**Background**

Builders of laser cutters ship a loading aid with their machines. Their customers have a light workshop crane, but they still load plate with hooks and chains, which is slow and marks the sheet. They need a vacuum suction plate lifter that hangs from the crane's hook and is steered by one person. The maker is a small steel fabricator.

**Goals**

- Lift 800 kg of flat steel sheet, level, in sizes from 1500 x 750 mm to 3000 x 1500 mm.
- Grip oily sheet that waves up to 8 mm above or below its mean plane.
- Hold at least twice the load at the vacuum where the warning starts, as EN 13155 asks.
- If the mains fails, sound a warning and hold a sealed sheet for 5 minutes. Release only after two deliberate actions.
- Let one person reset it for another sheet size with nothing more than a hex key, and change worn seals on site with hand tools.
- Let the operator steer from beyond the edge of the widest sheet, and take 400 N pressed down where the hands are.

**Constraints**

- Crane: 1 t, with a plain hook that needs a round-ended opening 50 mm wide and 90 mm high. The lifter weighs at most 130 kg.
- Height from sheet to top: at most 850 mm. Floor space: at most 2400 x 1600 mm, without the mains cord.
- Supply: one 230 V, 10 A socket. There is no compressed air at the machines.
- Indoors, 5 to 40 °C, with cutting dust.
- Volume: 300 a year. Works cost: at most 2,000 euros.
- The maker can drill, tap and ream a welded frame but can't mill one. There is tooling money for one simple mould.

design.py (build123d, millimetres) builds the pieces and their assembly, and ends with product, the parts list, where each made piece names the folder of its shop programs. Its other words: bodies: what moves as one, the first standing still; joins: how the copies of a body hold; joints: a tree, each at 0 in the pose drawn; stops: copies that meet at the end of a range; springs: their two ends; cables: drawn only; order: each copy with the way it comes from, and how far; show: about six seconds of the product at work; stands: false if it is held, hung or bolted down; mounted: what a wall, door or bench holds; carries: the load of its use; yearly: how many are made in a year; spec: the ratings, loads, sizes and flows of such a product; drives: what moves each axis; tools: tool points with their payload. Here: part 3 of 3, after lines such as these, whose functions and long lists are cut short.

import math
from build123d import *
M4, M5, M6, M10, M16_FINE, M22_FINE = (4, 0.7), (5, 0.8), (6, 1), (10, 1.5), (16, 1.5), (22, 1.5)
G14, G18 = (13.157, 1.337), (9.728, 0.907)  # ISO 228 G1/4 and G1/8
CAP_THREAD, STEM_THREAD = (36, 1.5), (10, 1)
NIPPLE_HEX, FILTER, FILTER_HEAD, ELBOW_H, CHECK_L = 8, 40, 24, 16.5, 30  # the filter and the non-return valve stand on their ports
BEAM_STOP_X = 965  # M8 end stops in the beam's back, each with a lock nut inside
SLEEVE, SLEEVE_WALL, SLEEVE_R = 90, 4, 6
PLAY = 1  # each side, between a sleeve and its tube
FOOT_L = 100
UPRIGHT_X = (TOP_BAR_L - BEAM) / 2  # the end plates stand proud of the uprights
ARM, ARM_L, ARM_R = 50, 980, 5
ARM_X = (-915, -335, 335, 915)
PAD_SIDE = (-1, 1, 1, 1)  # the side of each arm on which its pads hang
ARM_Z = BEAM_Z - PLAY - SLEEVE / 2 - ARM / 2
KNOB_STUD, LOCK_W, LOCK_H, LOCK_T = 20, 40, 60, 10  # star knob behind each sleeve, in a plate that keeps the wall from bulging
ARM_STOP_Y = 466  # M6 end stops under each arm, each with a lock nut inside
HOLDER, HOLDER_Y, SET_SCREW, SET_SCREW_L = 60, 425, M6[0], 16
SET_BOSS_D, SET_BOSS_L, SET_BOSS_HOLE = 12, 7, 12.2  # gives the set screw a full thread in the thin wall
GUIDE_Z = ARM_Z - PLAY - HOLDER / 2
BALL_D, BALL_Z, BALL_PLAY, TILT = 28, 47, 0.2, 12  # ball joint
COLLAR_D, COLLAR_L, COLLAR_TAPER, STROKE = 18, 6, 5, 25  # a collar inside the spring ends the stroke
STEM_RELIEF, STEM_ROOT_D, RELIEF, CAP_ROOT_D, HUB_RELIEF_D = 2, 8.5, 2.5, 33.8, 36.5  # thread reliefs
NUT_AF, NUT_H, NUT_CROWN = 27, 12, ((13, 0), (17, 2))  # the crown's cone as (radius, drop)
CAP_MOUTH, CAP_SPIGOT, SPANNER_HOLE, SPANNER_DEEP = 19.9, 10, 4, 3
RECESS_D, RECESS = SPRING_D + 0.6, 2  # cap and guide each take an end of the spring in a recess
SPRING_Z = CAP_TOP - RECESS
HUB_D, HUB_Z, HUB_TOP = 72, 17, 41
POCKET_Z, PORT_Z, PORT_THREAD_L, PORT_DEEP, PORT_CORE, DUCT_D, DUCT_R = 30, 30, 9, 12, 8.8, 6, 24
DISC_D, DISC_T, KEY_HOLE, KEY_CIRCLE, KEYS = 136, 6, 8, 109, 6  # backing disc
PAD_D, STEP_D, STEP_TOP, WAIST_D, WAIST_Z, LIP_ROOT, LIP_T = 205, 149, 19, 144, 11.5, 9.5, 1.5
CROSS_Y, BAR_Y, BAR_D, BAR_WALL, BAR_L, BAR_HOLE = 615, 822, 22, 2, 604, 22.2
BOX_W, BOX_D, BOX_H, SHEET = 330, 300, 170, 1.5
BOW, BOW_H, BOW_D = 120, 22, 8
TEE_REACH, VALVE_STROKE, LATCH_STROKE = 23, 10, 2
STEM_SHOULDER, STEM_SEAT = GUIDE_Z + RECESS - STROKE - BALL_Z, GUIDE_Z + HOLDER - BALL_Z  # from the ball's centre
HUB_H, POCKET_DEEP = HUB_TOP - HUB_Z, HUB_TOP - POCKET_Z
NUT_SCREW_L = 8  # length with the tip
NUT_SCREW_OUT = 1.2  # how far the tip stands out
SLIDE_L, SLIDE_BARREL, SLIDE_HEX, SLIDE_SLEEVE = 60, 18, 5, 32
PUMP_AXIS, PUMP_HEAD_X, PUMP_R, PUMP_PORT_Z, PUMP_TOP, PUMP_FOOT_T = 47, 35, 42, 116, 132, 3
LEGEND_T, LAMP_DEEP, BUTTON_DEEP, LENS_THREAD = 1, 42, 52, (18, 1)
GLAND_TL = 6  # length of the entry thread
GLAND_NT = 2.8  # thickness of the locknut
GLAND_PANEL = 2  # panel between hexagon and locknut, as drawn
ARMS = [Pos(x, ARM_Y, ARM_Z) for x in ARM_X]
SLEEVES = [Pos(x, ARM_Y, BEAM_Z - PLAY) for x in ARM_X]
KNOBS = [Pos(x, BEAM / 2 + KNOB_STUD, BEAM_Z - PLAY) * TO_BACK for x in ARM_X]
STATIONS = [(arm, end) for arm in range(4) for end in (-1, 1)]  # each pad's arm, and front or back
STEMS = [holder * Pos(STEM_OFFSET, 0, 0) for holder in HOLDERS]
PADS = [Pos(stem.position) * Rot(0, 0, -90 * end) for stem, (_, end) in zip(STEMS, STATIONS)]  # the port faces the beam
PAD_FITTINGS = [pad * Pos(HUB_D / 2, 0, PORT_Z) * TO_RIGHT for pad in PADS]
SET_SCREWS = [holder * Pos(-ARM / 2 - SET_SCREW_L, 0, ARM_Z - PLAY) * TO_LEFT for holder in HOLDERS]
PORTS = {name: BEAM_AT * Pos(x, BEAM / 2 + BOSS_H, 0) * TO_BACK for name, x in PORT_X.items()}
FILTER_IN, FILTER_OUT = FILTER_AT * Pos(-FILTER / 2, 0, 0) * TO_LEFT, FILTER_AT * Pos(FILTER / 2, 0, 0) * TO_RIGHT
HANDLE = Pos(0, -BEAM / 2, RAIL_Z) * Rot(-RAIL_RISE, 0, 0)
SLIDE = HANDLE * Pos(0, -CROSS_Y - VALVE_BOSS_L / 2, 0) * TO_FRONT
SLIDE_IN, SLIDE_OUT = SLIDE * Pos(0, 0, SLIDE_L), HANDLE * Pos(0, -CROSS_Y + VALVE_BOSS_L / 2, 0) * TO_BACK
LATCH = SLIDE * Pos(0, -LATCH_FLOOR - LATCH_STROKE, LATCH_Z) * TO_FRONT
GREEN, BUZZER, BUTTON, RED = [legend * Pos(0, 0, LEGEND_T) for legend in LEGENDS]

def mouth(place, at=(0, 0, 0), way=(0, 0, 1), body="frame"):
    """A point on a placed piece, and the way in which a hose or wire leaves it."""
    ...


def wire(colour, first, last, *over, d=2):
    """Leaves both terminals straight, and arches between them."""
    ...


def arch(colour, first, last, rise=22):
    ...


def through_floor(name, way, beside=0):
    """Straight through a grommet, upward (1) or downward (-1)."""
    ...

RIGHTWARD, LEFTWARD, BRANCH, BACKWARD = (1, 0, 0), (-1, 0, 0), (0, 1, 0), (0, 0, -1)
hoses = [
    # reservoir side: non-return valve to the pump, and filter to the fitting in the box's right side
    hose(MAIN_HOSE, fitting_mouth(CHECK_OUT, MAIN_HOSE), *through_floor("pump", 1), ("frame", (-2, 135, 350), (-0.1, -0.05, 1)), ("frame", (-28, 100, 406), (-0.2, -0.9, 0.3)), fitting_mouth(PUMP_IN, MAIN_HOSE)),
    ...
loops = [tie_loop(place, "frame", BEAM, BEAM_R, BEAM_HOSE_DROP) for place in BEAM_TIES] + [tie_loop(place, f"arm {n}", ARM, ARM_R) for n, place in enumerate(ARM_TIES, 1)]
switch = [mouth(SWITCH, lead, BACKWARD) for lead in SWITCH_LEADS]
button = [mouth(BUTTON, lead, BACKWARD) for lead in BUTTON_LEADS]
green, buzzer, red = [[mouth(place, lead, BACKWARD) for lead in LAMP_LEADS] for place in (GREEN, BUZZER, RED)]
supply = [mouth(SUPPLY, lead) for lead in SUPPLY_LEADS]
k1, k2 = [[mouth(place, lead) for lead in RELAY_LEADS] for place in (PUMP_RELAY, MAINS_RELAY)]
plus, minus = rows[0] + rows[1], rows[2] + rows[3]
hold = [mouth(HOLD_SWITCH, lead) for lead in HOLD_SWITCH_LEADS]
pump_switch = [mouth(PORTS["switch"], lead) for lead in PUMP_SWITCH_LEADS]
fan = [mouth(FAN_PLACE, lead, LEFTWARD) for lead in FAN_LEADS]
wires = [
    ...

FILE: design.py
    wire("black", supply[4], minus[7], (-78, 50, 404), (-84, 15, 365)),
    # the button and the hold switch, side by side, feed the plus row
    wire("red", supply[3], hold[0], (-84, 45, 408), (-130, -40, 392)),
    wire("red", hold[0], button[1], (-115, -68, 385), (-40, -72, 392), (40, -78, 378)),
    wire("red", button[0], plus[3], (45, -76, 352), (-60, -40, 378)),
    arch("red", hold[1], plus[1], 28),
    # pump relay and pump switch
    arch("red", plus[0], k1[0]),
    wire("white", k1[1], pump_switch[0], (-125, 34, 356), (-68, 50, 352), (-60, 100, 335), *through_floor("switch", -1, -2), (-92, 112, 236)),
    wire("black", minus[3], pump_switch[1], (-66, 25, 342), (-58, 100, 325), *through_floor("switch", -1, 2), (-83, 112, 236)),
    # vacuum switch
    wire("red", plus[4], switch[2], (-110, -20, 400), (30, -82, 426)),
    wire("black", minus[0], switch[3], (-112, -14, 406), (30, -76, 430)),
    wire("white", switch[0], supply[8], (40, -92, 400), (-50, -30, 402), (-64, 45, 410)),  # through the battery-fault contact
    wire("white", supply[7], green[1], (-62, 48, 394), (-46, -36, 392), (-37, -84, 368)),
    wire("white", switch[1], buzzer[1], (55, -90, 392), (30, -88, 360)),
    # mains relay: the first pole feeds lamps and fan, the second sounds the buzzer
    arch("red", plus[2], k2[2], 30),
    wire("yellow", k2[3], green[0], (-62, 20, 355), (-52, -70, 352)),
    wire("yellow", green[0], red[0], (-25, -84, 358), (105, -84, 366)),
    wire("black", minus[6], red[1], (-50, -30, 386), (110, -80, 384)),
    wire("red", k2[3], fan[0], (-62, 58, 345), (-58, 125, 345), (-10, 145, 335), d=1.4),
    wire("black", minus[2], fan[1], (-60, 40, 338), (-56, 125, 338), (-10, 145, 329), d=1.4),
    arch("black", minus[5], k2[5], 36),
    wire("white", k2[7], buzzer[1], (-56, 30, 362), (5, -72, 356)),
    wire("red", plus[7], buzzer[0], (-55, -25, 366), (-8, -74, 354)),
]


# ---------------------------------------------------------------- product
def copies(name, count, first=1):
    return [f"{name}-{first + k}" for k in range(count)]


def made(name, material, finish, **more):
    return {name: {"folder": name.lower().replace(" ", "_"), "material": material, "finish": finish, **more}}


def bought(name, material, finish, grams, *threads, **more):
    return {"bought": name, "material": material, "finish": finish, "grams": grams, **({"threads": list(threads)} if threads else {}), **more}


def thread(male, size, start, end):
    """Along z between two heights, or between two points."""
    start, end = [[0, 0, at] if isinstance(at, (int, float)) else list(at) for at in (start, end)]
    return {"male": male, "d": size[0], "pitch": size[1], "from": start, "to": end}


def put(names, way=(0, 0, 1), travel=60, **more):
    names = [names] if isinstance(names, str) else list(names)
    return {"put": names, **({"from": [round(v, 4) for v in way], "travel": travel} if "path" not in more and "in_place" not in more else {}), **more}


def joint(name, kind, on, at, axis, limits, **more):
    return {"name": name, "type": kind, "on": on, "moves": name, "at": [round(v, 2) for v in at], "axis": [round(v, 4) for v in axis], "range": limits, **more}


S235, DC01, C45, ALUMINIUM, ACETAL, NBR = "mild steel S235", "steel DC01", "steel C45", "aluminium 6061-T6", "acetal (POM)", "rubber NBR"
YELLOW, BLACK, ZINC = "#f2a400 paint", "black plastic", "zinc steel"
PUMP_NAME = "oil-free diaphragm vacuum pump 230 V 200 W, 4 m3/h, 85 kPa, high starting torque, restarts against full vacuum, with thermal cut-out"
SLIDE_NAME = "hand slide valve 3/2, G1/4, with safety latch"
LAMP_NAME, BUZZER_NAME = "signal lamp AD16-22, LED 12 V, screwed lens", "signal buzzer 22 mm, 12 V, flashing, screw terminals"
BUTTON_NAME, BREAKER_NAME = "push button switch LAY37, 22 mm, self-locking, 10 A", "circuit breaker 2 pole C4, 230 V, with snap-in bezel"
SWITCH_NAME, FAN_NAME = "digital vacuum switch 12 V, 0 to -100 kPa, two NPN outputs of 100 mA with window mode, with snap-in bezel", "axial fan 80 x 80 x 25, 12 V, 64 m3/h"
RELAY_NAME, MAINS_RELAY_NAME = [f"plug-in relay, {coil}, two changeovers 10 A 250 V, on a rail socket" for coil in ("12 V coil with diode", "230 V AC coil")]
GLAND_NAME, NUT_SCREW_NAME = "brass cable gland M16 x 1.5, cable 5 to 9 mm, IP68", "set screw with brass tip M5 x 8, socket 2.5"
FILTER_NAME, MOUNT_NAME, GRIP_NAME = "vacuum filter G1/4 with clear bowl, 10 um", "rubber buffer mount 20 x 20 M6, two tapped holes", "lock-on handlebar grip 22 x 130 with clamp rings and end plug"
KNOB_NAME, FOOT_NAME, LEGEND_NAME, MAINS_NAME = "star knob 50, M10x20 stud, DIN 6336", "case foot 20 x 10, rubber with steel washer, for M4", "legend holder 22 mm with its insert", "mains plug GB 1002, 10 A 250 V, earthed"

pieces = {}
for name in ("Beam", "Bulkhead", "Port boss", "Portal foot", "Upright", "Top bar", "End plate", "Gusset", "Eye doubler", "Eye plate", "Cradle", "Handle lug",
             "Rail", "Cross member", "Valve boss", "Handle bar", "Arm", "Arm sleeve", "Lock plate", "Holder sleeve", "Screw boss", "Guide"):
    pieces |= made(name, S235, YELLOW)
for name in ("Box tray", "Right side", "Left side", "Lid", "Mat frame"):
    pieces |= made(name, DC01, YELLOW)
pieces |= made("Battery strap", DC01, ZINC) | made("Breaker bracket", DC01, ZINC) | made("Cradle packer", S235, ZINC)
pieces |= made("Backing disc", S235, "dark grey paint") | made("Pad", NBR, "black rubber")
pieces |= made("Spring", "spring steel", ZINC) | made("Ball seat", ACETAL, "white plastic")
pieces |= made("Stem", C45, ZINC, threads=[thread(True, STEM_THREAD, STEM_SEAT + STEM_RELIEF, STEM_SEAT + NUT_H)])
pieces |= made("Stem nut", C45, ZINC, threads=[thread(False, STEM_THREAD, 0, NUT_H), thread(False, M5, (0, NUT_AF / 2, NUT_H / 2), (0, STEM_THREAD[0] / 2, NUT_H / 2))])
pieces |= made("Ball cap", C45, ZINC, threads=[thread(True, CAP_THREAD, HUB_TOP - BALL_Z - CAP_SPIGOT, HUB_TOP - BALL_Z - RELIEF)])
pieces |= made("Hub", ALUMINIUM, "aluminium", threads=[thread(False, CAP_THREAD, HUB_H, HUB_H - POCKET_DEEP + RELIEF)])
pieces |= {name: {"bought": size, **({"finish": ZINC} if size.startswith("ISO") else {})} for name, size in {
    "Beam stop": "ISO4762 M8x16", "Beam stop nut": "ISO7040 M8", "Arm stop": "ISO4762 M6x12", "Arm stop nut": "ISO7040 M6",
    "Set screw": "ISO4026 M6x16", "Rail bolt": "ISO7380 M6x30", "Rail nut": "ISO7040 M6", "Pad screw": "ISO7380 M6x16",
    "Cradle screw": "ISO7380 M6x20", "Mount screw": "ISO7380 M6x8", "Mount washer": "ISO7089 M6", "Box screw": "ISO4762 M4x8", "Clinch nut M4": "CLINCH M4", "Clinch nut M6": "CLINCH M6",
    "Earth stud": "STUD M4x12", "Earth washer": "ISO7089 M4", "Earth nut": "ISO10511 M4", "Fan screw": "ISO4762 M4x12", "Fan nut": "ISO10511 M4", "O-ring": "ORING 61x2.5"}.items()}
pieces |= {
    "Beam plug": bought("tube end plug for tube 80 x 80 x 5", "polyethylene", BLACK, 38),
    "Arm plug": bought("tube end plug for tube 50 x 50 x 4", "polyethylene", BLACK, 15),
    "Rail plug": bought("tube end plug for tube 20 x 40 x 2", "polyethylene", BLACK, 6),
    "Drain plug": bought("screw plug DIN908 G1/4, steel, hexagon socket 6", S235, ZINC, 16, thread(True, G14, 0, -12)),
    "Drain seal": bought("flat sealing ring DIN 7603 13.5 x 18 x 1.5, copper, for G1/4", "copper", "copper", 1.5),
    "Grip": bought(GRIP_NAME, "rubber", "black rubber", 40),
    "Grip ring": bought(GRIP_NAME, "aluminium", "#0a8fd0 paint", 11),
    "Grip plug": bought(GRIP_NAME, "polyethylene", "grey plastic", 5),
    "Slide valve": bought(SLIDE_NAME, "brass", "nickel", 120, thread(True, G14, 0, -9), thread(False, G14, SLIDE_L, SLIDE_L - 9)),
    "Slide valve sleeve": bought(SLIDE_NAME, "aluminium", "#0a8fd0 paint", 30),
    "Slide valve latch": bought(SLIDE_NAME, "brass", "nickel", 1),
    "Knob": bought(KNOB_NAME, "pa6, glass-filled", BLACK, 34),
    "Knob stud": bought(KNOB_NAME, ZINC, ZINC, 24, thread(True, M10, 0, -KNOB_STUD)),
    "Bush": bought("wrapped composite bush 14 x 16 x 15", "mild steel strip with sintered bronze and PTFE lining", "tin-plated steel", 5.3),
    "Nut screw": bought(NUT_SCREW_NAME, "steel, 45H", "black steel", 0.67, thread(True, M5, NUT_SCREW_OUT, NUT_SCREW_L)),
    "Nut screw tip": bought(NUT_SCREW_NAME, "brass", "brass", 0.088),
    "Pad fitting": bought("push-in pneumatic fitting G1/8, 8 mm tube, straight, 10 bar", "brass", "nickel", 17, thread(True, G18, 0, -6)),
    "Main fitting": bought("push-in pneumatic fitting G1/4, 10 mm tube, straight, 10 bar", "brass", "nickel", 28, thread(True, G14, 0, -7)),
    "Wall fitting": bought("push-in pneumatic fitting G1/4 female, 10 mm tube, straight, 10 bar", "brass", "nickel", 36, thread(False, G14, 0, 8)),
    "Filter elbow": bought("push-in elbow G1/4, 10 mm tube, 10 bar", "brass", "nickel", 42, thread(True, G14, 0, -7)),
    "Filter nipple": bought("hexagon double nipple G1/4", "brass", "nickel", 22, thread(True, G14, 0, -7), thread(True, G14, NIPPLE_HEX, NIPPLE_HEX + 7)),
    "Sense tee": bought("push-in reducing tee, 8 x 6 x 8 mm tube", "brass", "nickel", 33),
    "Switch tee": bought("push-in tee, 6 mm tube", "brass", "nickel", 25),
    "Main tee": bought("push-in reducing tee, 8 x 10 x 8 mm tube", "brass", "nickel", 45),
    "Tee": bought("push-in tee, 8 mm tube", "brass", "nickel", 36),
    "Rail tie": bought("cable tie 4.8 x 200, nylon, 220 N", "pa66", "white plastic", 1.3, flexible=True),
    "Bar tie": bought("cable tie 4.8 x 200, nylon, 220 N", "pa66", "white plastic", 1.3, flexible=True),
    "Lid handle": bought("bow handle 120 x 22, M4, chromed steel", "steel", "chrome", 58, *[thread(False, M4, (s * BOW / 2, 0, 0), (s * BOW / 2, 0, 9)) for s in (-1, 1)]),
    "Serrated washer": bought("serrated lock washer DIN 6798 A, M6", "spring steel", ZINC, 0.3),
    "Box foot": bought(FOOT_NAME, "rubber", "black rubber", 2.8),
    "Foot washer": bought(FOOT_NAME, ZINC, ZINC, 0.6),
    "Grommet": bought("nylon snap bush for a 16 mm hole, 13 mm bore", "pa66", BLACK, 0.8),
    "Vent mat": bought("filter mat for coarse dust, polyester fleece, 92 x 92", "polyester", "white plastic", 1.7),
    "Pump mount": bought(MOUNT_NAME, "rubber, 55 shore a", "black rubber", 5.6, flexible=True),
    "Mount plate": bought(MOUNT_NAME, ZINC, ZINC, 5.8, thread(False, M6, 0, 6)),
    "Pump crankcase": bought(PUMP_NAME, "aluminium", "aluminium", 1300),
    "Pump motor": bought(PUMP_NAME, "steel", ZINC, 2600),
    "Pump head": bought(PUMP_NAME, "aluminium", "black paint", 400, thread(False, G14, (-PUMP_R, 0, PUMP_PORT_Z), (10 - PUMP_R, 0, PUMP_PORT_Z))),
    "Fan frame": bought(FAN_NAME, "pbt, glass-filled", BLACK, 44),
    "Fan rotor": bought(FAN_NAME, "pbt, glass-filled", "dark grey plastic", 30),
    "Non-return valve": bought("vacuum non-return valve G1/4, male to female, with 100 um inlet strainer", "brass", "brass", 64, thread(True, G14, 0, -8), thread(False, G14, CHECK_L, CHECK_L - 9)),
    "Pump switch": bought("mechanical vacuum switch G1/4, break contact 2 A 42 V, adjustable, 5 kPa differential", "brass", "brass", 85, thread(True, G14, 0, -9)),
    "Hold switch": bought("mechanical vacuum switch for TS 35 rail, 6 mm push-in port, make contact 2 A 42 V, set to 10 kPa", "pa66", "grey plastic", 45),
    "Filter head": bought(FILTER_NAME, "aluminium", "black paint", 85, *[thread(False, G14, (s * FILTER / 2, 0, 0), (s * (FILTER / 2 - 9), 0, 0)) for s in (-1, 1)]),
    "Filter bowl": bought(FILTER_NAME, "pc", "clear", 16),
    "Filter element": bought(FILTER_NAME, "porous polyethylene", "white plastic", 3),
    "Legend holder": bought(LEGEND_NAME, "abs", BLACK, 1.5),
    "Legend": bought(LEGEND_NAME, "abs", "white plastic", 0.3),
    "Lamp": bought(LAMP_NAME, "pa6", BLACK, 14, thread(True, M22_FINE, 0, -27), thread(False, LENS_THREAD, 3, -3)),
    "Lamp nut": bought(LAMP_NAME, "pa6", BLACK, 2, thread(False, M22_FINE, 0, -5)),
    "Green lens": bought(LAMP_NAME, "pc", "#19d060 plastic", 3.6, thread(True, LENS_THREAD, 3, -2)),
    "Red lens": bought(LAMP_NAME, "pc", "#f03020 plastic", 3.6, thread(True, LENS_THREAD, 3, -2)),
    "Buzzer": bought(BUZZER_NAME, "pa6", BLACK, 16, thread(True, M22_FINE, 0, -27), thread(False, LENS_THREAD, 3, -3)),
    "Buzzer cap": bought(BUZZER_NAME, "pc", "#701410 plastic", 3.6, thread(True, LENS_THREAD, 3, -2)),
    "Buzzer nut": bought(BUZZER_NAME, "pa6", BLACK, 2, thread(False, M22_FINE, 0, -5)),
    "Button barrel": bought(BUTTON_NAME, "pa66", "chrome", 12, thread(True, M22_FINE, -1, -14)),
    "Button": bought(BUTTON_NAME, "pc", "#1c5a2a plastic", 2.5),
    "Button nut": bought(BUTTON_NAME, "pa66", "grey plastic", 3, thread(False, M22_FINE, 0, -5)),
    "Contact block": bought(BUTTON_NAME, "pa66", "grey plastic", 19),
    "Breaker frame": bought(BREAKER_NAME, "pa66", BLACK, 7),
    "Breaker": bought(BREAKER_NAME, "pa66", "white plastic", 200),
    "Breaker toggle": bought(BREAKER_NAME, "pa66", "#1550a8 plastic", 3),
    "Switch frame": bought(SWITCH_NAME, "pa66", "#d8d4c8 plastic", 4),
    "Vacuum switch": bought(SWITCH_NAME, "pbt", "#d8d4c8 plastic", 40),
    "Switch display": bought(SWITCH_NAME, "pc", "#2c4a18 plastic", 1),
    "Cord gland": bought(GLAND_NAME, "brass", "nickel", 15.1, thread(True, M16_FINE, 0, -GLAND_TL)),
    "Gland cap": bought(GLAND_NAME, "brass", "nickel", 9.7),
    "Gland seal": bought(GLAND_NAME, "rubber", "black rubber", 0.8),
    "Gland nut": bought(GLAND_NAME, "brass", "nickel", 2, thread(False, M16_FINE, -GLAND_PANEL, -GLAND_PANEL - GLAND_NT)),
    "Cord clip": bought("P-clip cord clamp for 8 mm cable, 12 wide, M4", "pa66", BLACK, 0.7),
    "Mains plug": bought(MAINS_NAME, "pvc", "#e88a00 plastic", 50),
    "Mains plug pins": bought(MAINS_NAME, "brass", "brass", 8),
    "DIN rail": bought("top-hat rail TS 35 x 7.5, 180 long", ZINC, ZINC, 62),
    "Breaker rail": bought("top-hat rail TS 35 x 7.5, 60 long", ZINC, ZINC, 21),
    "Battery fuse": bought("rail fuse terminal 5 x 20, with fuse T 2 A", "pa66", "grey plastic", 17),
    "Terminal row": bought("rail terminal blocks 2.5 mm2, 7 poles of 4 clamps, 24 A 500 V, with bridges and end clamps", "pa66", "grey plastic", 90),
    "Relay socket": bought(RELAY_NAME, "pa66", BLACK, 45),
    "Relay": bought(RELAY_NAME, "pc", "clear", 35),
    "Mains relay socket": bought(MAINS_RELAY_NAME, "pa66", BLACK, 45),
    "Mains relay": bought(MAINS_RELAY_NAME, "pc", "clear", 35),
    "Power supply": bought("rail power supply 230 V to 13.8 V 40 W with battery charger, fuse, low-battery cut-off and battery-fault contact", "pc", "grey plastic", 300),
    "Battery": bought("sealed lead battery 12 V 1.3 Ah", "abs", BLACK, 570),
    "Ring terminal": bought("crimp cable lug, ring M4, for 1.5 mm2", "copper", "tin", 0.8),
}

# The steelwork's welds are MAG fillets, and those of the beam's bulkheads and bosses are leak tested; the box's corners are TIG welded.
joins = [[name, "Beam-1", "weld"] for name in copies("Bulkhead", 2) + copies("Port boss", 4) + copies("Portal foot", 2) + copies("Cradle", 2) + copies("Handle lug", 2)]
joins += [["Eye plate-1", "Eye doubler-1", "weld"], ["Eye doubler-1", "Top bar-1", "weld"], ["Valve boss-1", "Cross member-1", "weld"], ["Right side-1", "Box tray-1", "weld"], ["Left side-1", "Box tray-1", "weld"]]
for n in (1, 2):
    joins += [[f"{a}-{n}", b, "weld"] for a, b in (("Upright", f"Portal foot-{n}"), ("Upright", "Top bar-1"), ("End plate", "Top bar-1"), ("Gusset", "Top bar-1"), ("Gusset", f"Upright-{n}"), ("Rail", "Cross member-1"), ("Rail", "Handle bar-1"))]
    joins += [[f"Beam plug-{n}", "Beam-1", "press"], [f"Rail plug-{n}", f"Rail-{n}", "press"], [f"Grip plug-{n}", "Handle bar-1", "press"]]
for n in range(1, 5):
    joins += [[f"Arm sleeve-{n}", f"Arm-{n}", "weld"], [f"Lock plate-{n}", f"Arm sleeve-{n}", "weld"], [f"Grip ring-{n}", "Handle bar-1", "clamp"], [f"Clinch nut M6-{n}", "Left side-1" if n < 3 else "Right side-1", "press"]]
for n in range(1, 4):
    joins += [[f"Rail tie-{n}", "Rail-2", "tie"], [f"Clinch nut M4-{n}", "Left side-1", "press"], [f"Clinch nut M4-{n + 3}", "Right side-1", "press"]]
joins += [[name, "Box tray-1", "press"] for name in copies("Clinch nut M4", 9, 7) + ["Earth stud-1"]] + [["Earth stud-2", "Lid-1", "press"], ["Bar tie-1", "Handle bar-1", "tie"], ["Breaker-1", "Breaker rail-1", "snap"]]
joins += [[name, "Box tray-1", "snap"] for name in copies("Grommet", 4) + ["Breaker frame-1", "Switch frame-1"]]
joins += [[f"{name}-1", "DIN rail-1", "snap"] for name in ("Hold switch", "Battery fuse", "Terminal row", "Relay socket", "Mains relay socket", "Power supply")]
joins += [[f"Clinch nut M4-{n}", "Left side-1" if n < 18 else "Right side-1", "press"] for n in range(16, 20)]

bodies, joints, stops, springs = {"frame": ["Beam-1"]}, [], [], []
LOOSE, TWIST, BUTTON_STROKE = 360, 20, 4  # one turn of its screw frees an arm or a holder; a pad has no stop against twisting, only its hose

KNOB_OUT, SET_SCREW_OUT = 360 * (2 * PLAY + SLEEVE_WALL + LOCK_T) / M10[1], 360 * (2 * PLAY + SET_BOSS_L) / M6[1]  # until they leave their threads
INNER_PLAY, OUTER_PLAY = ARM_X[2] - ARM / 2 - UPRIGHT_X - FOOT_L / 2, BEAM_STOP_X - 13 / 2 - ARM_X[3] - ARM / 2
LEFT_RUN, RIGHT_RUN = [STEMS[b].position.X - STEMS[a].position.X - PAD_D + LIP_T / 3 for a, b in ((0, 2), (4, 6))]  # until the lips of neighbouring pads press on each other
ARM_ENDS = [((-OUTER_PLAY, "Arm sleeve-1", "Beam stop-1"), (LEFT_RUN, "Pad-1", "Pad-3")), ((-LEFT_RUN, "Pad-3", "Pad-1"), (INNER_PLAY, "Arm sleeve-2", "Portal foot-1")),
            ((-INNER_PLAY, "Arm sleeve-3", "Portal foot-2"), (RIGHT_RUN, "Pad-5", "Pad-7")), ((-RIGHT_RUN, "Pad-7", "Pad-5"), (OUTER_PLAY, "Arm sleeve-4", "Beam stop-2"))]
for n, (place, knob_at, ends) in enumerate(zip(SLEEVES, KNOBS, ARM_ENDS), 1):
    bodies[f"arm {n}"] = [f"{name}-{n}" for name in ("Arm", "Arm sleeve", "Lock plate", "Tee")] + [copy for name in ("Arm plug", "Arm stop", "Arm stop nut") for copy in copies(name, 2, 2 * n - 1)]
    bodies[f"knob {n}"] = [f"Knob-{n}", f"Knob stud-{n}"]
    joints += [joint(f"arm {n}", "slide", "frame", place.position, (1, 0, 0), [round(end[0], 2) for end in ends], after={f"knob {n}": LOOSE}, holds_by=[f"Knob stud-{n}", "Beam-1"]),
               joint(f"knob {n}", "screw", f"arm {n}", knob_at.position, (0, 1, 0), [0, KNOB_OUT], pitch=M10[1], comes_out=True)]
    stops += [{"joint": f"arm {n}", "at": round(at, 2), "between": between} for at, *between in ends]

HOLDER_IN, HOLDER_OUT = HOLDER_Y - HOLDER / 2 - SLEEVE / 2, ARM_STOP_Y - 5 - HOLDER_Y - HOLDER / 2
pad_groups, holder_steps = [], []
for n, (index, end) in enumerate(STATIONS, 1):
    x, y, _ = STEMS[n - 1].position
    side, toward = PAD_SIDE[index], (0, -end, 0)
    bodies[f"holder {n}"] = [f"Holder sleeve-{n}", f"Screw boss-{n}", f"Guide-{n}", *copies("Bush", 2, 2 * n - 1)]
    bodies[f"lock {n}"] = [f"Set screw-{n}"]
    bodies[f"stem {n}"] = [f"{name}-{n}" for name in ("Stem", "Stem nut", "Nut screw", "Nut screw tip", "Spring")]
    bodies[f"pad {n}"] = [f"{name}-{n}" for name in ("Hub", "Ball cap", "Ball seat", "O-ring", "Backing disc", "Pad", "Pad fitting")] + copies("Pad screw", 4, 4 * n - 3)
    joins += [[f"{name}-{n}", f"Holder sleeve-{n}", "weld"] for name in ("Guide", "Screw boss")]
    joins += [[f"Pad-{n}", f"Backing disc-{n}", "overmould"], [f"Arm plug-{n}", f"Arm-{index + 1}", "press"]]
    joins += [[name, f"Guide-{n}", "press"] for name in copies("Bush", 2, 2 * n - 1)]
    joints += [joint(f"holder {n}", "slide", f"arm {index + 1}", (ARM_X[index], y, ARM_Z), toward, [-HOLDER_OUT, HOLDER_IN], after={f"lock {n}": LOOSE}, holds_by=[f"Set screw-{n}", f"Arm-{index + 1}"]),
               joint(f"lock {n}", "screw", f"holder {n}", SET_SCREWS[n - 1].position, (-side, 0, 0), [0, SET_SCREW_OUT], pitch=M6[1], comes_out=True),
               joint(f"stem {n}", "slide", f"holder {n}", (x, y, GUIDE_Z), (0, 0, 1), [0, STROKE]),
               joint(f"pad {n}", "ball", f"stem {n}", (x, y, BALL_Z), (0, 0, 1), {"tilt": [-TILT, TILT], "lean": [-TILT, TILT], "turn": [-TWIST, TWIST]}, holds_by="load")]
    stops += [{"joint": f"holder {n}", "at": -HOLDER_OUT, "between": [f"Holder sleeve-{n}", f"Arm stop-{n}"]}, {"joint": f"holder {n}", "at": HOLDER_IN, "between": [f"Holder sleeve-{n}", f"Arm sleeve-{index + 1}"]},
              {"joint": f"stem {n}", "at": 0, "between": [f"Stem nut-{n}", f"Guide-{n}"]}, {"joint": f"stem {n}", "at": STROKE, "between": [f"Stem-{n}", f"Guide-{n}"]}]
    springs += [{"copy": f"Spring-{n}", "from": [f"pad {n}", [x, y, SPRING_Z]], "to": [f"holder {n}", [x, y, GUIDE_Z + RECESS]]}]
    pad_groups += [
        {"group": f"holder {n}", "steps": [put(f"Holder sleeve-{n}"), put(f"Screw boss-{n}", (-side, 0, 0), 15), put(f"Guide-{n}", (side, 0, 0)), put(f"Bush-{2 * n - 1}", (0, 0, -1), 25), put(f"Bush-{2 * n}", travel=25)]},
        {"group": f"hub {n}", "steps": [put(f"Hub-{n}"), put(f"Pad fitting-{n}", toward, 20)]},
        {"group": f"pad {n}", "steps": [
            put([f"Backing disc-{n}"]), put(f"Pad-{n}", in_place="poured"),
            put(f"O-ring-{n}"), put(f"@hub {n}"), put(copies("Pad screw", 4, 4 * n - 3), (0, 0, -1), 30), put(f"Ball seat-{n}"), put(f"Stem-{n}"), put(f"Ball cap-{n}", travel=180),
            put(f"Spring-{n}", travel=150), put(f"@holder {n}", travel=90), put(f"Stem nut-{n}", travel=20), put([f"Nut screw-{n}", f"Nut screw tip-{n}"], (0, 1, 0), 15)]}]
    holder_steps += [put(f"@pad {n}", (0, end, 0), 110), put(f"Set screw-{n}", (-side, 0, 0), 20), put(f"Arm stop-{n}", (0, 0, -1), 20),
                     put(f"Arm stop nut-{n}", path=[[0, 0, 10], [0, end * 40, 10]]), put(f"Arm plug-{n}", (0, end, 0), 25)]

FORWARD, REARWARD, DOWNWARD = mouth(SLIDE)[2], mouth(SLIDE_OUT)[2], mouth(LATCH)[2]
bodies |= {"slide valve": ["Slide valve sleeve-1"], "latch": ["Slide valve latch-1"], "button": ["Button-1"]}
joints += [joint("latch", "slide", "frame", LATCH.position, -DOWNWARD, [0, LATCH_STROKE]),
           joint("slide valve", "slide", "frame", SLIDE.position, FORWARD, [0, VALVE_STROKE], after={"latch": LATCH_STROKE}),
           joint("button", "slide", "frame", BUTTON.position, (0, 1, 0), [0, BUTTON_STROKE])]

FRONT, BACK, BELOW, DEEP = (0, -1, 0), (0, 1, 0), (0, 0, -1), BOX_H + 10
# Every pipe thread goes in with thread sealant. Ball caps (30 N m), stem nuts (12 N m), pad screws and mount screws go in with medium thread locker; balls are greased.
# The beam's bosses are tapped, and its bore is brushed and blown clean, before the bulkheads close it; after coating it is fogged with rust-preventive oil.
# The cradle screws are started, the packers dropped over them, and the screws then tightened. The vent mats follow, as they would be in the packers' way.
# Once hoses and wires are in, the box floor's grommets are filled with silicone round them, from below.
order = [
    put("Beam-1"), put(copies("Port boss", 3), BACK, 20), put("Port boss-4", BELOW, 20), put("Bulkhead-1", LEFTWARD, 70), put("Bulkhead-2", RIGHTWARD, 70),
    put("Portal foot-1", LEFTWARD, 820), put("Portal foot-2", RIGHTWARD, 820), put(copies("Handle lug", 2), FRONT, 20), put(copies("Cradle", 2)), put(copies("Upright", 2)),
    put("Top bar-1"), put("End plate-1", LEFTWARD, 20), put("End plate-2", RIGHTWARD, 20), put(copies("Gusset", 2), FRONT), put("Eye doubler-1"), put("Eye plate-1"),
    *[{"group": f"arm {n}", "steps": [put(f"Arm-{n}"), put(f"Arm sleeve-{n}"), put(f"Lock plate-{n}", BACK, 20)]} for n in range(1, 5)],
    {"group": "handle", "steps": [put("Cross member-1"), put("Valve boss-1", FORWARD, 40), put("Rail-1", LEFTWARD), put("Rail-2", RIGHTWARD), put("Handle bar-1", RIGHTWARD, 500)]},
    *pad_groups,
    {"group": "box", "steps": [
        {"group": "left side", "steps": [put("Left side-1"), put(copies("Clinch nut M4", 3), path=[[0, 0, -10], [40, 0, -10]]), put(copies("Clinch nut M6", 2) + copies("Clinch nut M4", 2, 16), RIGHTWARD, 40)]},
        {"group": "right side", "steps": [put("Right side-1"), put(copies("Clinch nut M4", 3, 4), path=[[0, 0, -10], [-40, 0, -10]]), put(copies("Clinch nut M6", 2, 3) + copies("Clinch nut M4", 2, 18), LEFTWARD, 40)]},
        put("Box tray-1"), put(copies("Clinch nut M4", 4, 7), travel=DEEP), put(copies("Clinch nut M4", 5, 11), BELOW, 10), put("Earth stud-1", BELOW, 20),
        put("@left side", LEFTWARD), put("@right side", RIGHTWARD),
        put(copies("Box foot", 4) + copies("Foot washer", 4), BELOW, 20), put(copies("Box screw", 4, 7), BELOW, 20), put(copies("Grommet", 4), travel=DEEP),
        {"group": "breaker", "steps": [put("Breaker bracket-1"), put("Breaker rail-1", FRONT, 20), put(copies("Box screw", 2, 20), FRONT, 20), put(["Breaker-1", "Breaker toggle-1"], FRONT, 20)]},
        put("Breaker frame-1", FRONT, 20), put("@breaker", path=[[0, 25, 0], [0, 25, DEEP]]), put(copies("Box screw", 2, 18), BELOW, 20),
        put(["Fan frame-1", "Fan rotor-1"], travel=DEEP), put(copies("Fan screw", 4), BACK, 20),
        *[put(copies("Fan nut", 2, first), path=[[0, -8, 0], [x, -8, 0], [x, -8, DEEP]]) for first, x in ((1, -15), (3, 15))],
        *[put(name, travel=DEEP) for name in ("Earth washer-1", "Ring terminal-1", "Ring terminal-2", "Earth nut-1", "DIN rail-1", copies("Box screw", 2, 11), "Terminal row-1")],
        *[put(name, path=[[0, 0, 10], [30, 0, 10], [30, 0, DEEP]]) for name in ("Hold switch-1", "Battery fuse-1", ["Relay socket-1", "Relay-1"], ["Mains relay socket-1", "Mains relay-1"], "Power supply-1")],
        put("Battery-1", travel=DEEP), put("Battery strap-1", travel=DEEP), put("Cord clip-1", travel=DEEP), put(copies("Box screw", 3, 13), travel=DEEP),
        put(copies("Pump mount", 4) + copies("Mount plate", 8), travel=DEEP), put(copies("Mount washer", 4), BELOW, 10), put(copies("Mount screw", 4), BELOW, 20),
        {"group": "pump", "steps": [put(["Pump crankcase-1", "Pump motor-1", "Pump head-1"]), put("Main fitting-2", LEFTWARD, 20)]},
        put("@pump", travel=DEEP), put(copies("Mount screw", 4, 5), travel=DEEP),
        put(copies("Legend holder", 4) + copies("Legend", 4), FRONT, 10), put(["Lamp-1", "Green lens-1", "Lamp-2", "Red lens-1"], FRONT), put(["Buzzer-1", "Buzzer cap-1"], FRONT), put(["Button barrel-1", "Button-1"], FRONT),
        put(copies("Lamp nut", 2) + ["Buzzer nut-1", "Button nut-1"], path=[[0, 45, 0], [-15, 45, 0], [-15, 45, DEEP]]), put("Contact block-1", path=[[0, 10, 0], [0, 10, DEEP]]),
        put(["Cord gland-1", "Gland seal-1", "Gland cap-1"], RIGHTWARD, 20), put("Gland nut-1", path=[[-15, 0, 0], [-15, 0, DEEP]]),
        put("Main fitting-3", RIGHTWARD, 20), put("Wall fitting-1", path=[[-30, 0, 0], [-30, 0, DEEP]]),
        put(["Switch frame-1", "Vacuum switch-1", "Switch display-1"], FRONT), put("Switch tee-1", travel=DEEP),
        {"group": "lid", "steps": [put("Lid-1"), put("Earth stud-2", travel=20), put("Lid handle-1"), put(copies("Box screw", 2, 16), BELOW, 20),
                                   *[put(name, BELOW, 20) for name in ("Earth washer-2", "Ring terminal-3", "Earth nut-2")]]},
        put("@lid"), put(copies("Box screw", 6), travel=20)]},
    put("Drain seal-1", BELOW, 10), put("Drain plug-1", BELOW, 20), put("Filter nipple-1", BACK, 20),
    put(["Filter head-1", "Filter bowl-1", "Filter element-1"], BACK, 20), put("Filter elbow-1", BACK, 20),  # the filter is turned on while the ports beside it are still empty
    put("Non-return valve-1", BACK, 50), put("Main fitting-1", BACK, 20), put("Pump switch-1", BACK, 20),
    put("@arm 2", LEFTWARD, 720), put("@arm 1", LEFTWARD, 140), put("@arm 3", RIGHTWARD, 720), put("@arm 4", RIGHTWARD, 140),
    put(copies("Beam stop", 2), BACK, 20), *[put(f"Beam stop nut-{n}", path=[[0, -14, 0], [x, -14, 0]]) for n, x in ((1, -50), (2, 50))],
    put("Beam plug-1", LEFTWARD, 25), put("Beam plug-2", RIGHTWARD, 25), put(copies("Knob", 4) + copies("Knob stud", 4), BACK, 25),
    *holder_steps,
    put("@box", path=[[0, 0, 12], [0, -330, 12]]), put(copies("Serrated washer", 2), LEFTWARD, 20), put(copies("Serrated washer", 2, 3), RIGHTWARD, 20),
    put(copies("Cradle screw", 2), LEFTWARD, 20), put(copies("Cradle screw", 2, 3), RIGHTWARD, 20), put(copies("Cradle packer", 2), path=[[0, 0, 22], [0, -260, 0]]),
    put("Vent mat-1", LEFTWARD, 20), put("Vent mat-2", RIGHTWARD, 20), put("Mat frame-1", LEFTWARD, 20), put("Mat frame-2", RIGHTWARD, 20),
    put(copies("Box screw", 2, 22), LEFTWARD, 20), put(copies("Box screw", 2, 24), RIGHTWARD, 20),
    put("@handle", FORWARD, 100), put(copies("Rail bolt", 2), LEFTWARD, 35), put(copies("Rail bolt", 2, 3), RIGHTWARD, 35), put(copies("Rail nut", 2), RIGHTWARD, 15), put(copies("Rail nut", 2, 3), LEFTWARD, 15),
    put(copies("Rail plug", 2), FORWARD, 25), put(["Grip-1", "Grip ring-1", "Grip ring-2", "Grip plug-1"], LEFTWARD, 140), put(["Grip-2", "Grip ring-3", "Grip ring-4", "Grip plug-2"], RIGHTWARD, 140),
    put(["Slide valve-1", "Slide valve sleeve-1", "Slide valve latch-1"], FORWARD, 20), put("Main fitting-4", FORWARD, 20), put("Main fitting-5", REARWARD, 20),
    put(["Main tee-1", "Sense tee-1", *copies("Tee", 6)], BELOW, 20), put(copies("Rail tie", 3) + ["Bar tie-1"], in_place="tied"),
    put(["Mains plug-1", "Mains plug pins-1"], BACK),
]


def each(name, numbers, value):
    return {f"{name} {n}": value for n in numbers}


def flow(inlet, outlet, bore, valve=None, shut_at=0):
    ends = {key: [round(v, 2) for v in place.position] for key, place in (("in", inlet), ("out", outlet))}
    return {"of": "air", "bar": VACUUM_BAR, "bore": bore, **ends, **({"open": {valve: 0}, "shut": {valve: shut_at}} if valve else {})}


PAYLOAD, HAND = 800, 400  # kg; N on the handle
VACUUM_BAR = 0.85
PAD_LOAD = round(9.81 * PAYLOAD / len(PADS))
WAVE = 8
ALL_PADS, ALL_ARMS = range(1, 9), range(1, 5)
product = {
    "name": "Vacuum sheet lifter, 800 kg, eight pads",
    "yearly": 300,
    "pieces": pieces,
    "bodies": bodies,
    "joins": joins,
    "joints": joints,
    "stops": stops,
    "springs": springs,
    # 230 V, 1.3 A (7 A at the pump's start): plug, cord, gland, clip, two-pole C4 breaker, terminal row; from there to the supply, the mains relay's coil, and through the pump relay (10 A) to the pump.
    # Earth: cord, stud in the box floor, terminal row; from there to the pump, the supply and the lid's stud. The frame is bonded by four serrated washers on bare seats.
    # 13.8 V, 2.9 A from the supply, or 12 V from the battery through its 2 A fuse when the mains fails, reaches the terminal row (0.4 A in all) through the green button or the hold switch.
    # The hold switch closes above 10 kPa in the pads: while a sheet is gripped, the button can turn off neither the pump nor the warnings.
    # The pump switch reads the reservoir and pulls the pump relay: the pump starts at 75 kPa of vacuum and stops at 80. Nothing vents its hose, so it restarts against that vacuum.
    # The vacuum switch reads the pads. Output 1 lights the green lamp above 70 kPa, through the supply's battery-fault contact; output 2 sounds the buzzer from 10 to 70 kPa. With the pads vented, both are off.
    # The mains relay feeds the red lamp, the green lamp and the fan. Without mains both lamps go out, and its break contact sounds the buzzer from the battery.
    # The fan has to draw about 28 m3/h through the mats on the side vents, to hold the box to 21 K over the shop with the pump running all the time; this is to be measured.
    # At 70 kPa the eight pads give 16.9 kN on their 196 mm seals, 2.15 times the load, as pads are rated. The soft lips hand part of that back to the sheet, which leaves about 12.9 kN, 1.6 times.
    # The breaker stops the pump. Nothing electric can vent the pads: the non-return valve sits in the reservoir's own port, and the slide valve is latched.
    "cables": hoses + wires + loops,
    "order": order,
    "show": [
        {"move": each("knob", ALL_ARMS, LOOSE) | each("lock", ALL_PADS, LOOSE) | {"latch": LATCH_STROKE}, "seconds": 0.4},
        {"move": {"arm 1": 220, "arm 2": -60, "arm 3": 60, "arm 4": -220, "slide valve": VALVE_STROKE} | each("holder", ALL_PADS, 200), "seconds": 1.8},
        {"move": each("knob", ALL_ARMS, 0) | each("lock", ALL_PADS, 0) | {"button": BUTTON_STROKE}, "seconds": 0.4},
        {"move": {f"stem {n}": STROKE / 2 + WAVE * (-1) ** n for n in ALL_PADS} | {f"pad {n}.tilt": 6 if n % 2 else -6 for n in ALL_PADS} | {"button": 0}, "seconds": 1},
        {"move": {"slide valve": 0}, "seconds": 0.4},
        {"move": {"latch": 0}, "light": True, "seconds": 0.4},
        {"move": each("stem", ALL_PADS, 0) | {f"pad {n}.tilt": 0 for n in ALL_PADS}, "seconds": 1},
        {"move": {"latch": LATCH_STROKE}, "seconds": 0.2},
        {"move": {"slide valve": VALVE_STROKE}, "seconds": 0.4},
    ],
    "drives": [],  # the crane lifts and travels; every axis here is moved by hand or by the load
    "tools": [{"on": f"Backing disc-{n}", "at": list(place.position), "payload_kg": PAYLOAD / len(PADS)} for n, place in enumerate(PADS, 1)],
    "carries": [{"on": [name], "newtons": PAD_LOAD} for name in copies("Backing disc", 8)],
    "stands": False,
    "mounted": ["Eye plate-1"],  # it isn't held fast, but swings on the crane's hook
    "spec": {
        "size": [2123, 1440, 753],
        "grams": 110000,
        "volts": 230, "watts": 240,
        "loads": [{"on": f"Arm-{n}", "newtons": 2 * PAD_LOAD, "way": BELOW, "at": list(place.position)} for n, place in enumerate(ARMS, 1)]
                 + [{"on": "Handle bar-1", "newtons": HAND, "way": BELOW, "at": list((HANDLE * Pos(0, -BAR_Y, 0)).position)}],
        "flows": [
            flow(PORTS["filter"], PORTS["pump"], 7),  # through the reservoir
            flow(FILTER_IN, FILTER_OUT, 3),  # through the filter
            flow(SLIDE_OUT, SLIDE_IN, 3, "slide valve", VALVE_STROKE),
            flow(PADS[0] * Pos(DUCT_R, 0, HUB_Z - DISC_T / 2), PAD_FITTINGS[0], 5),
        ],
    },
}
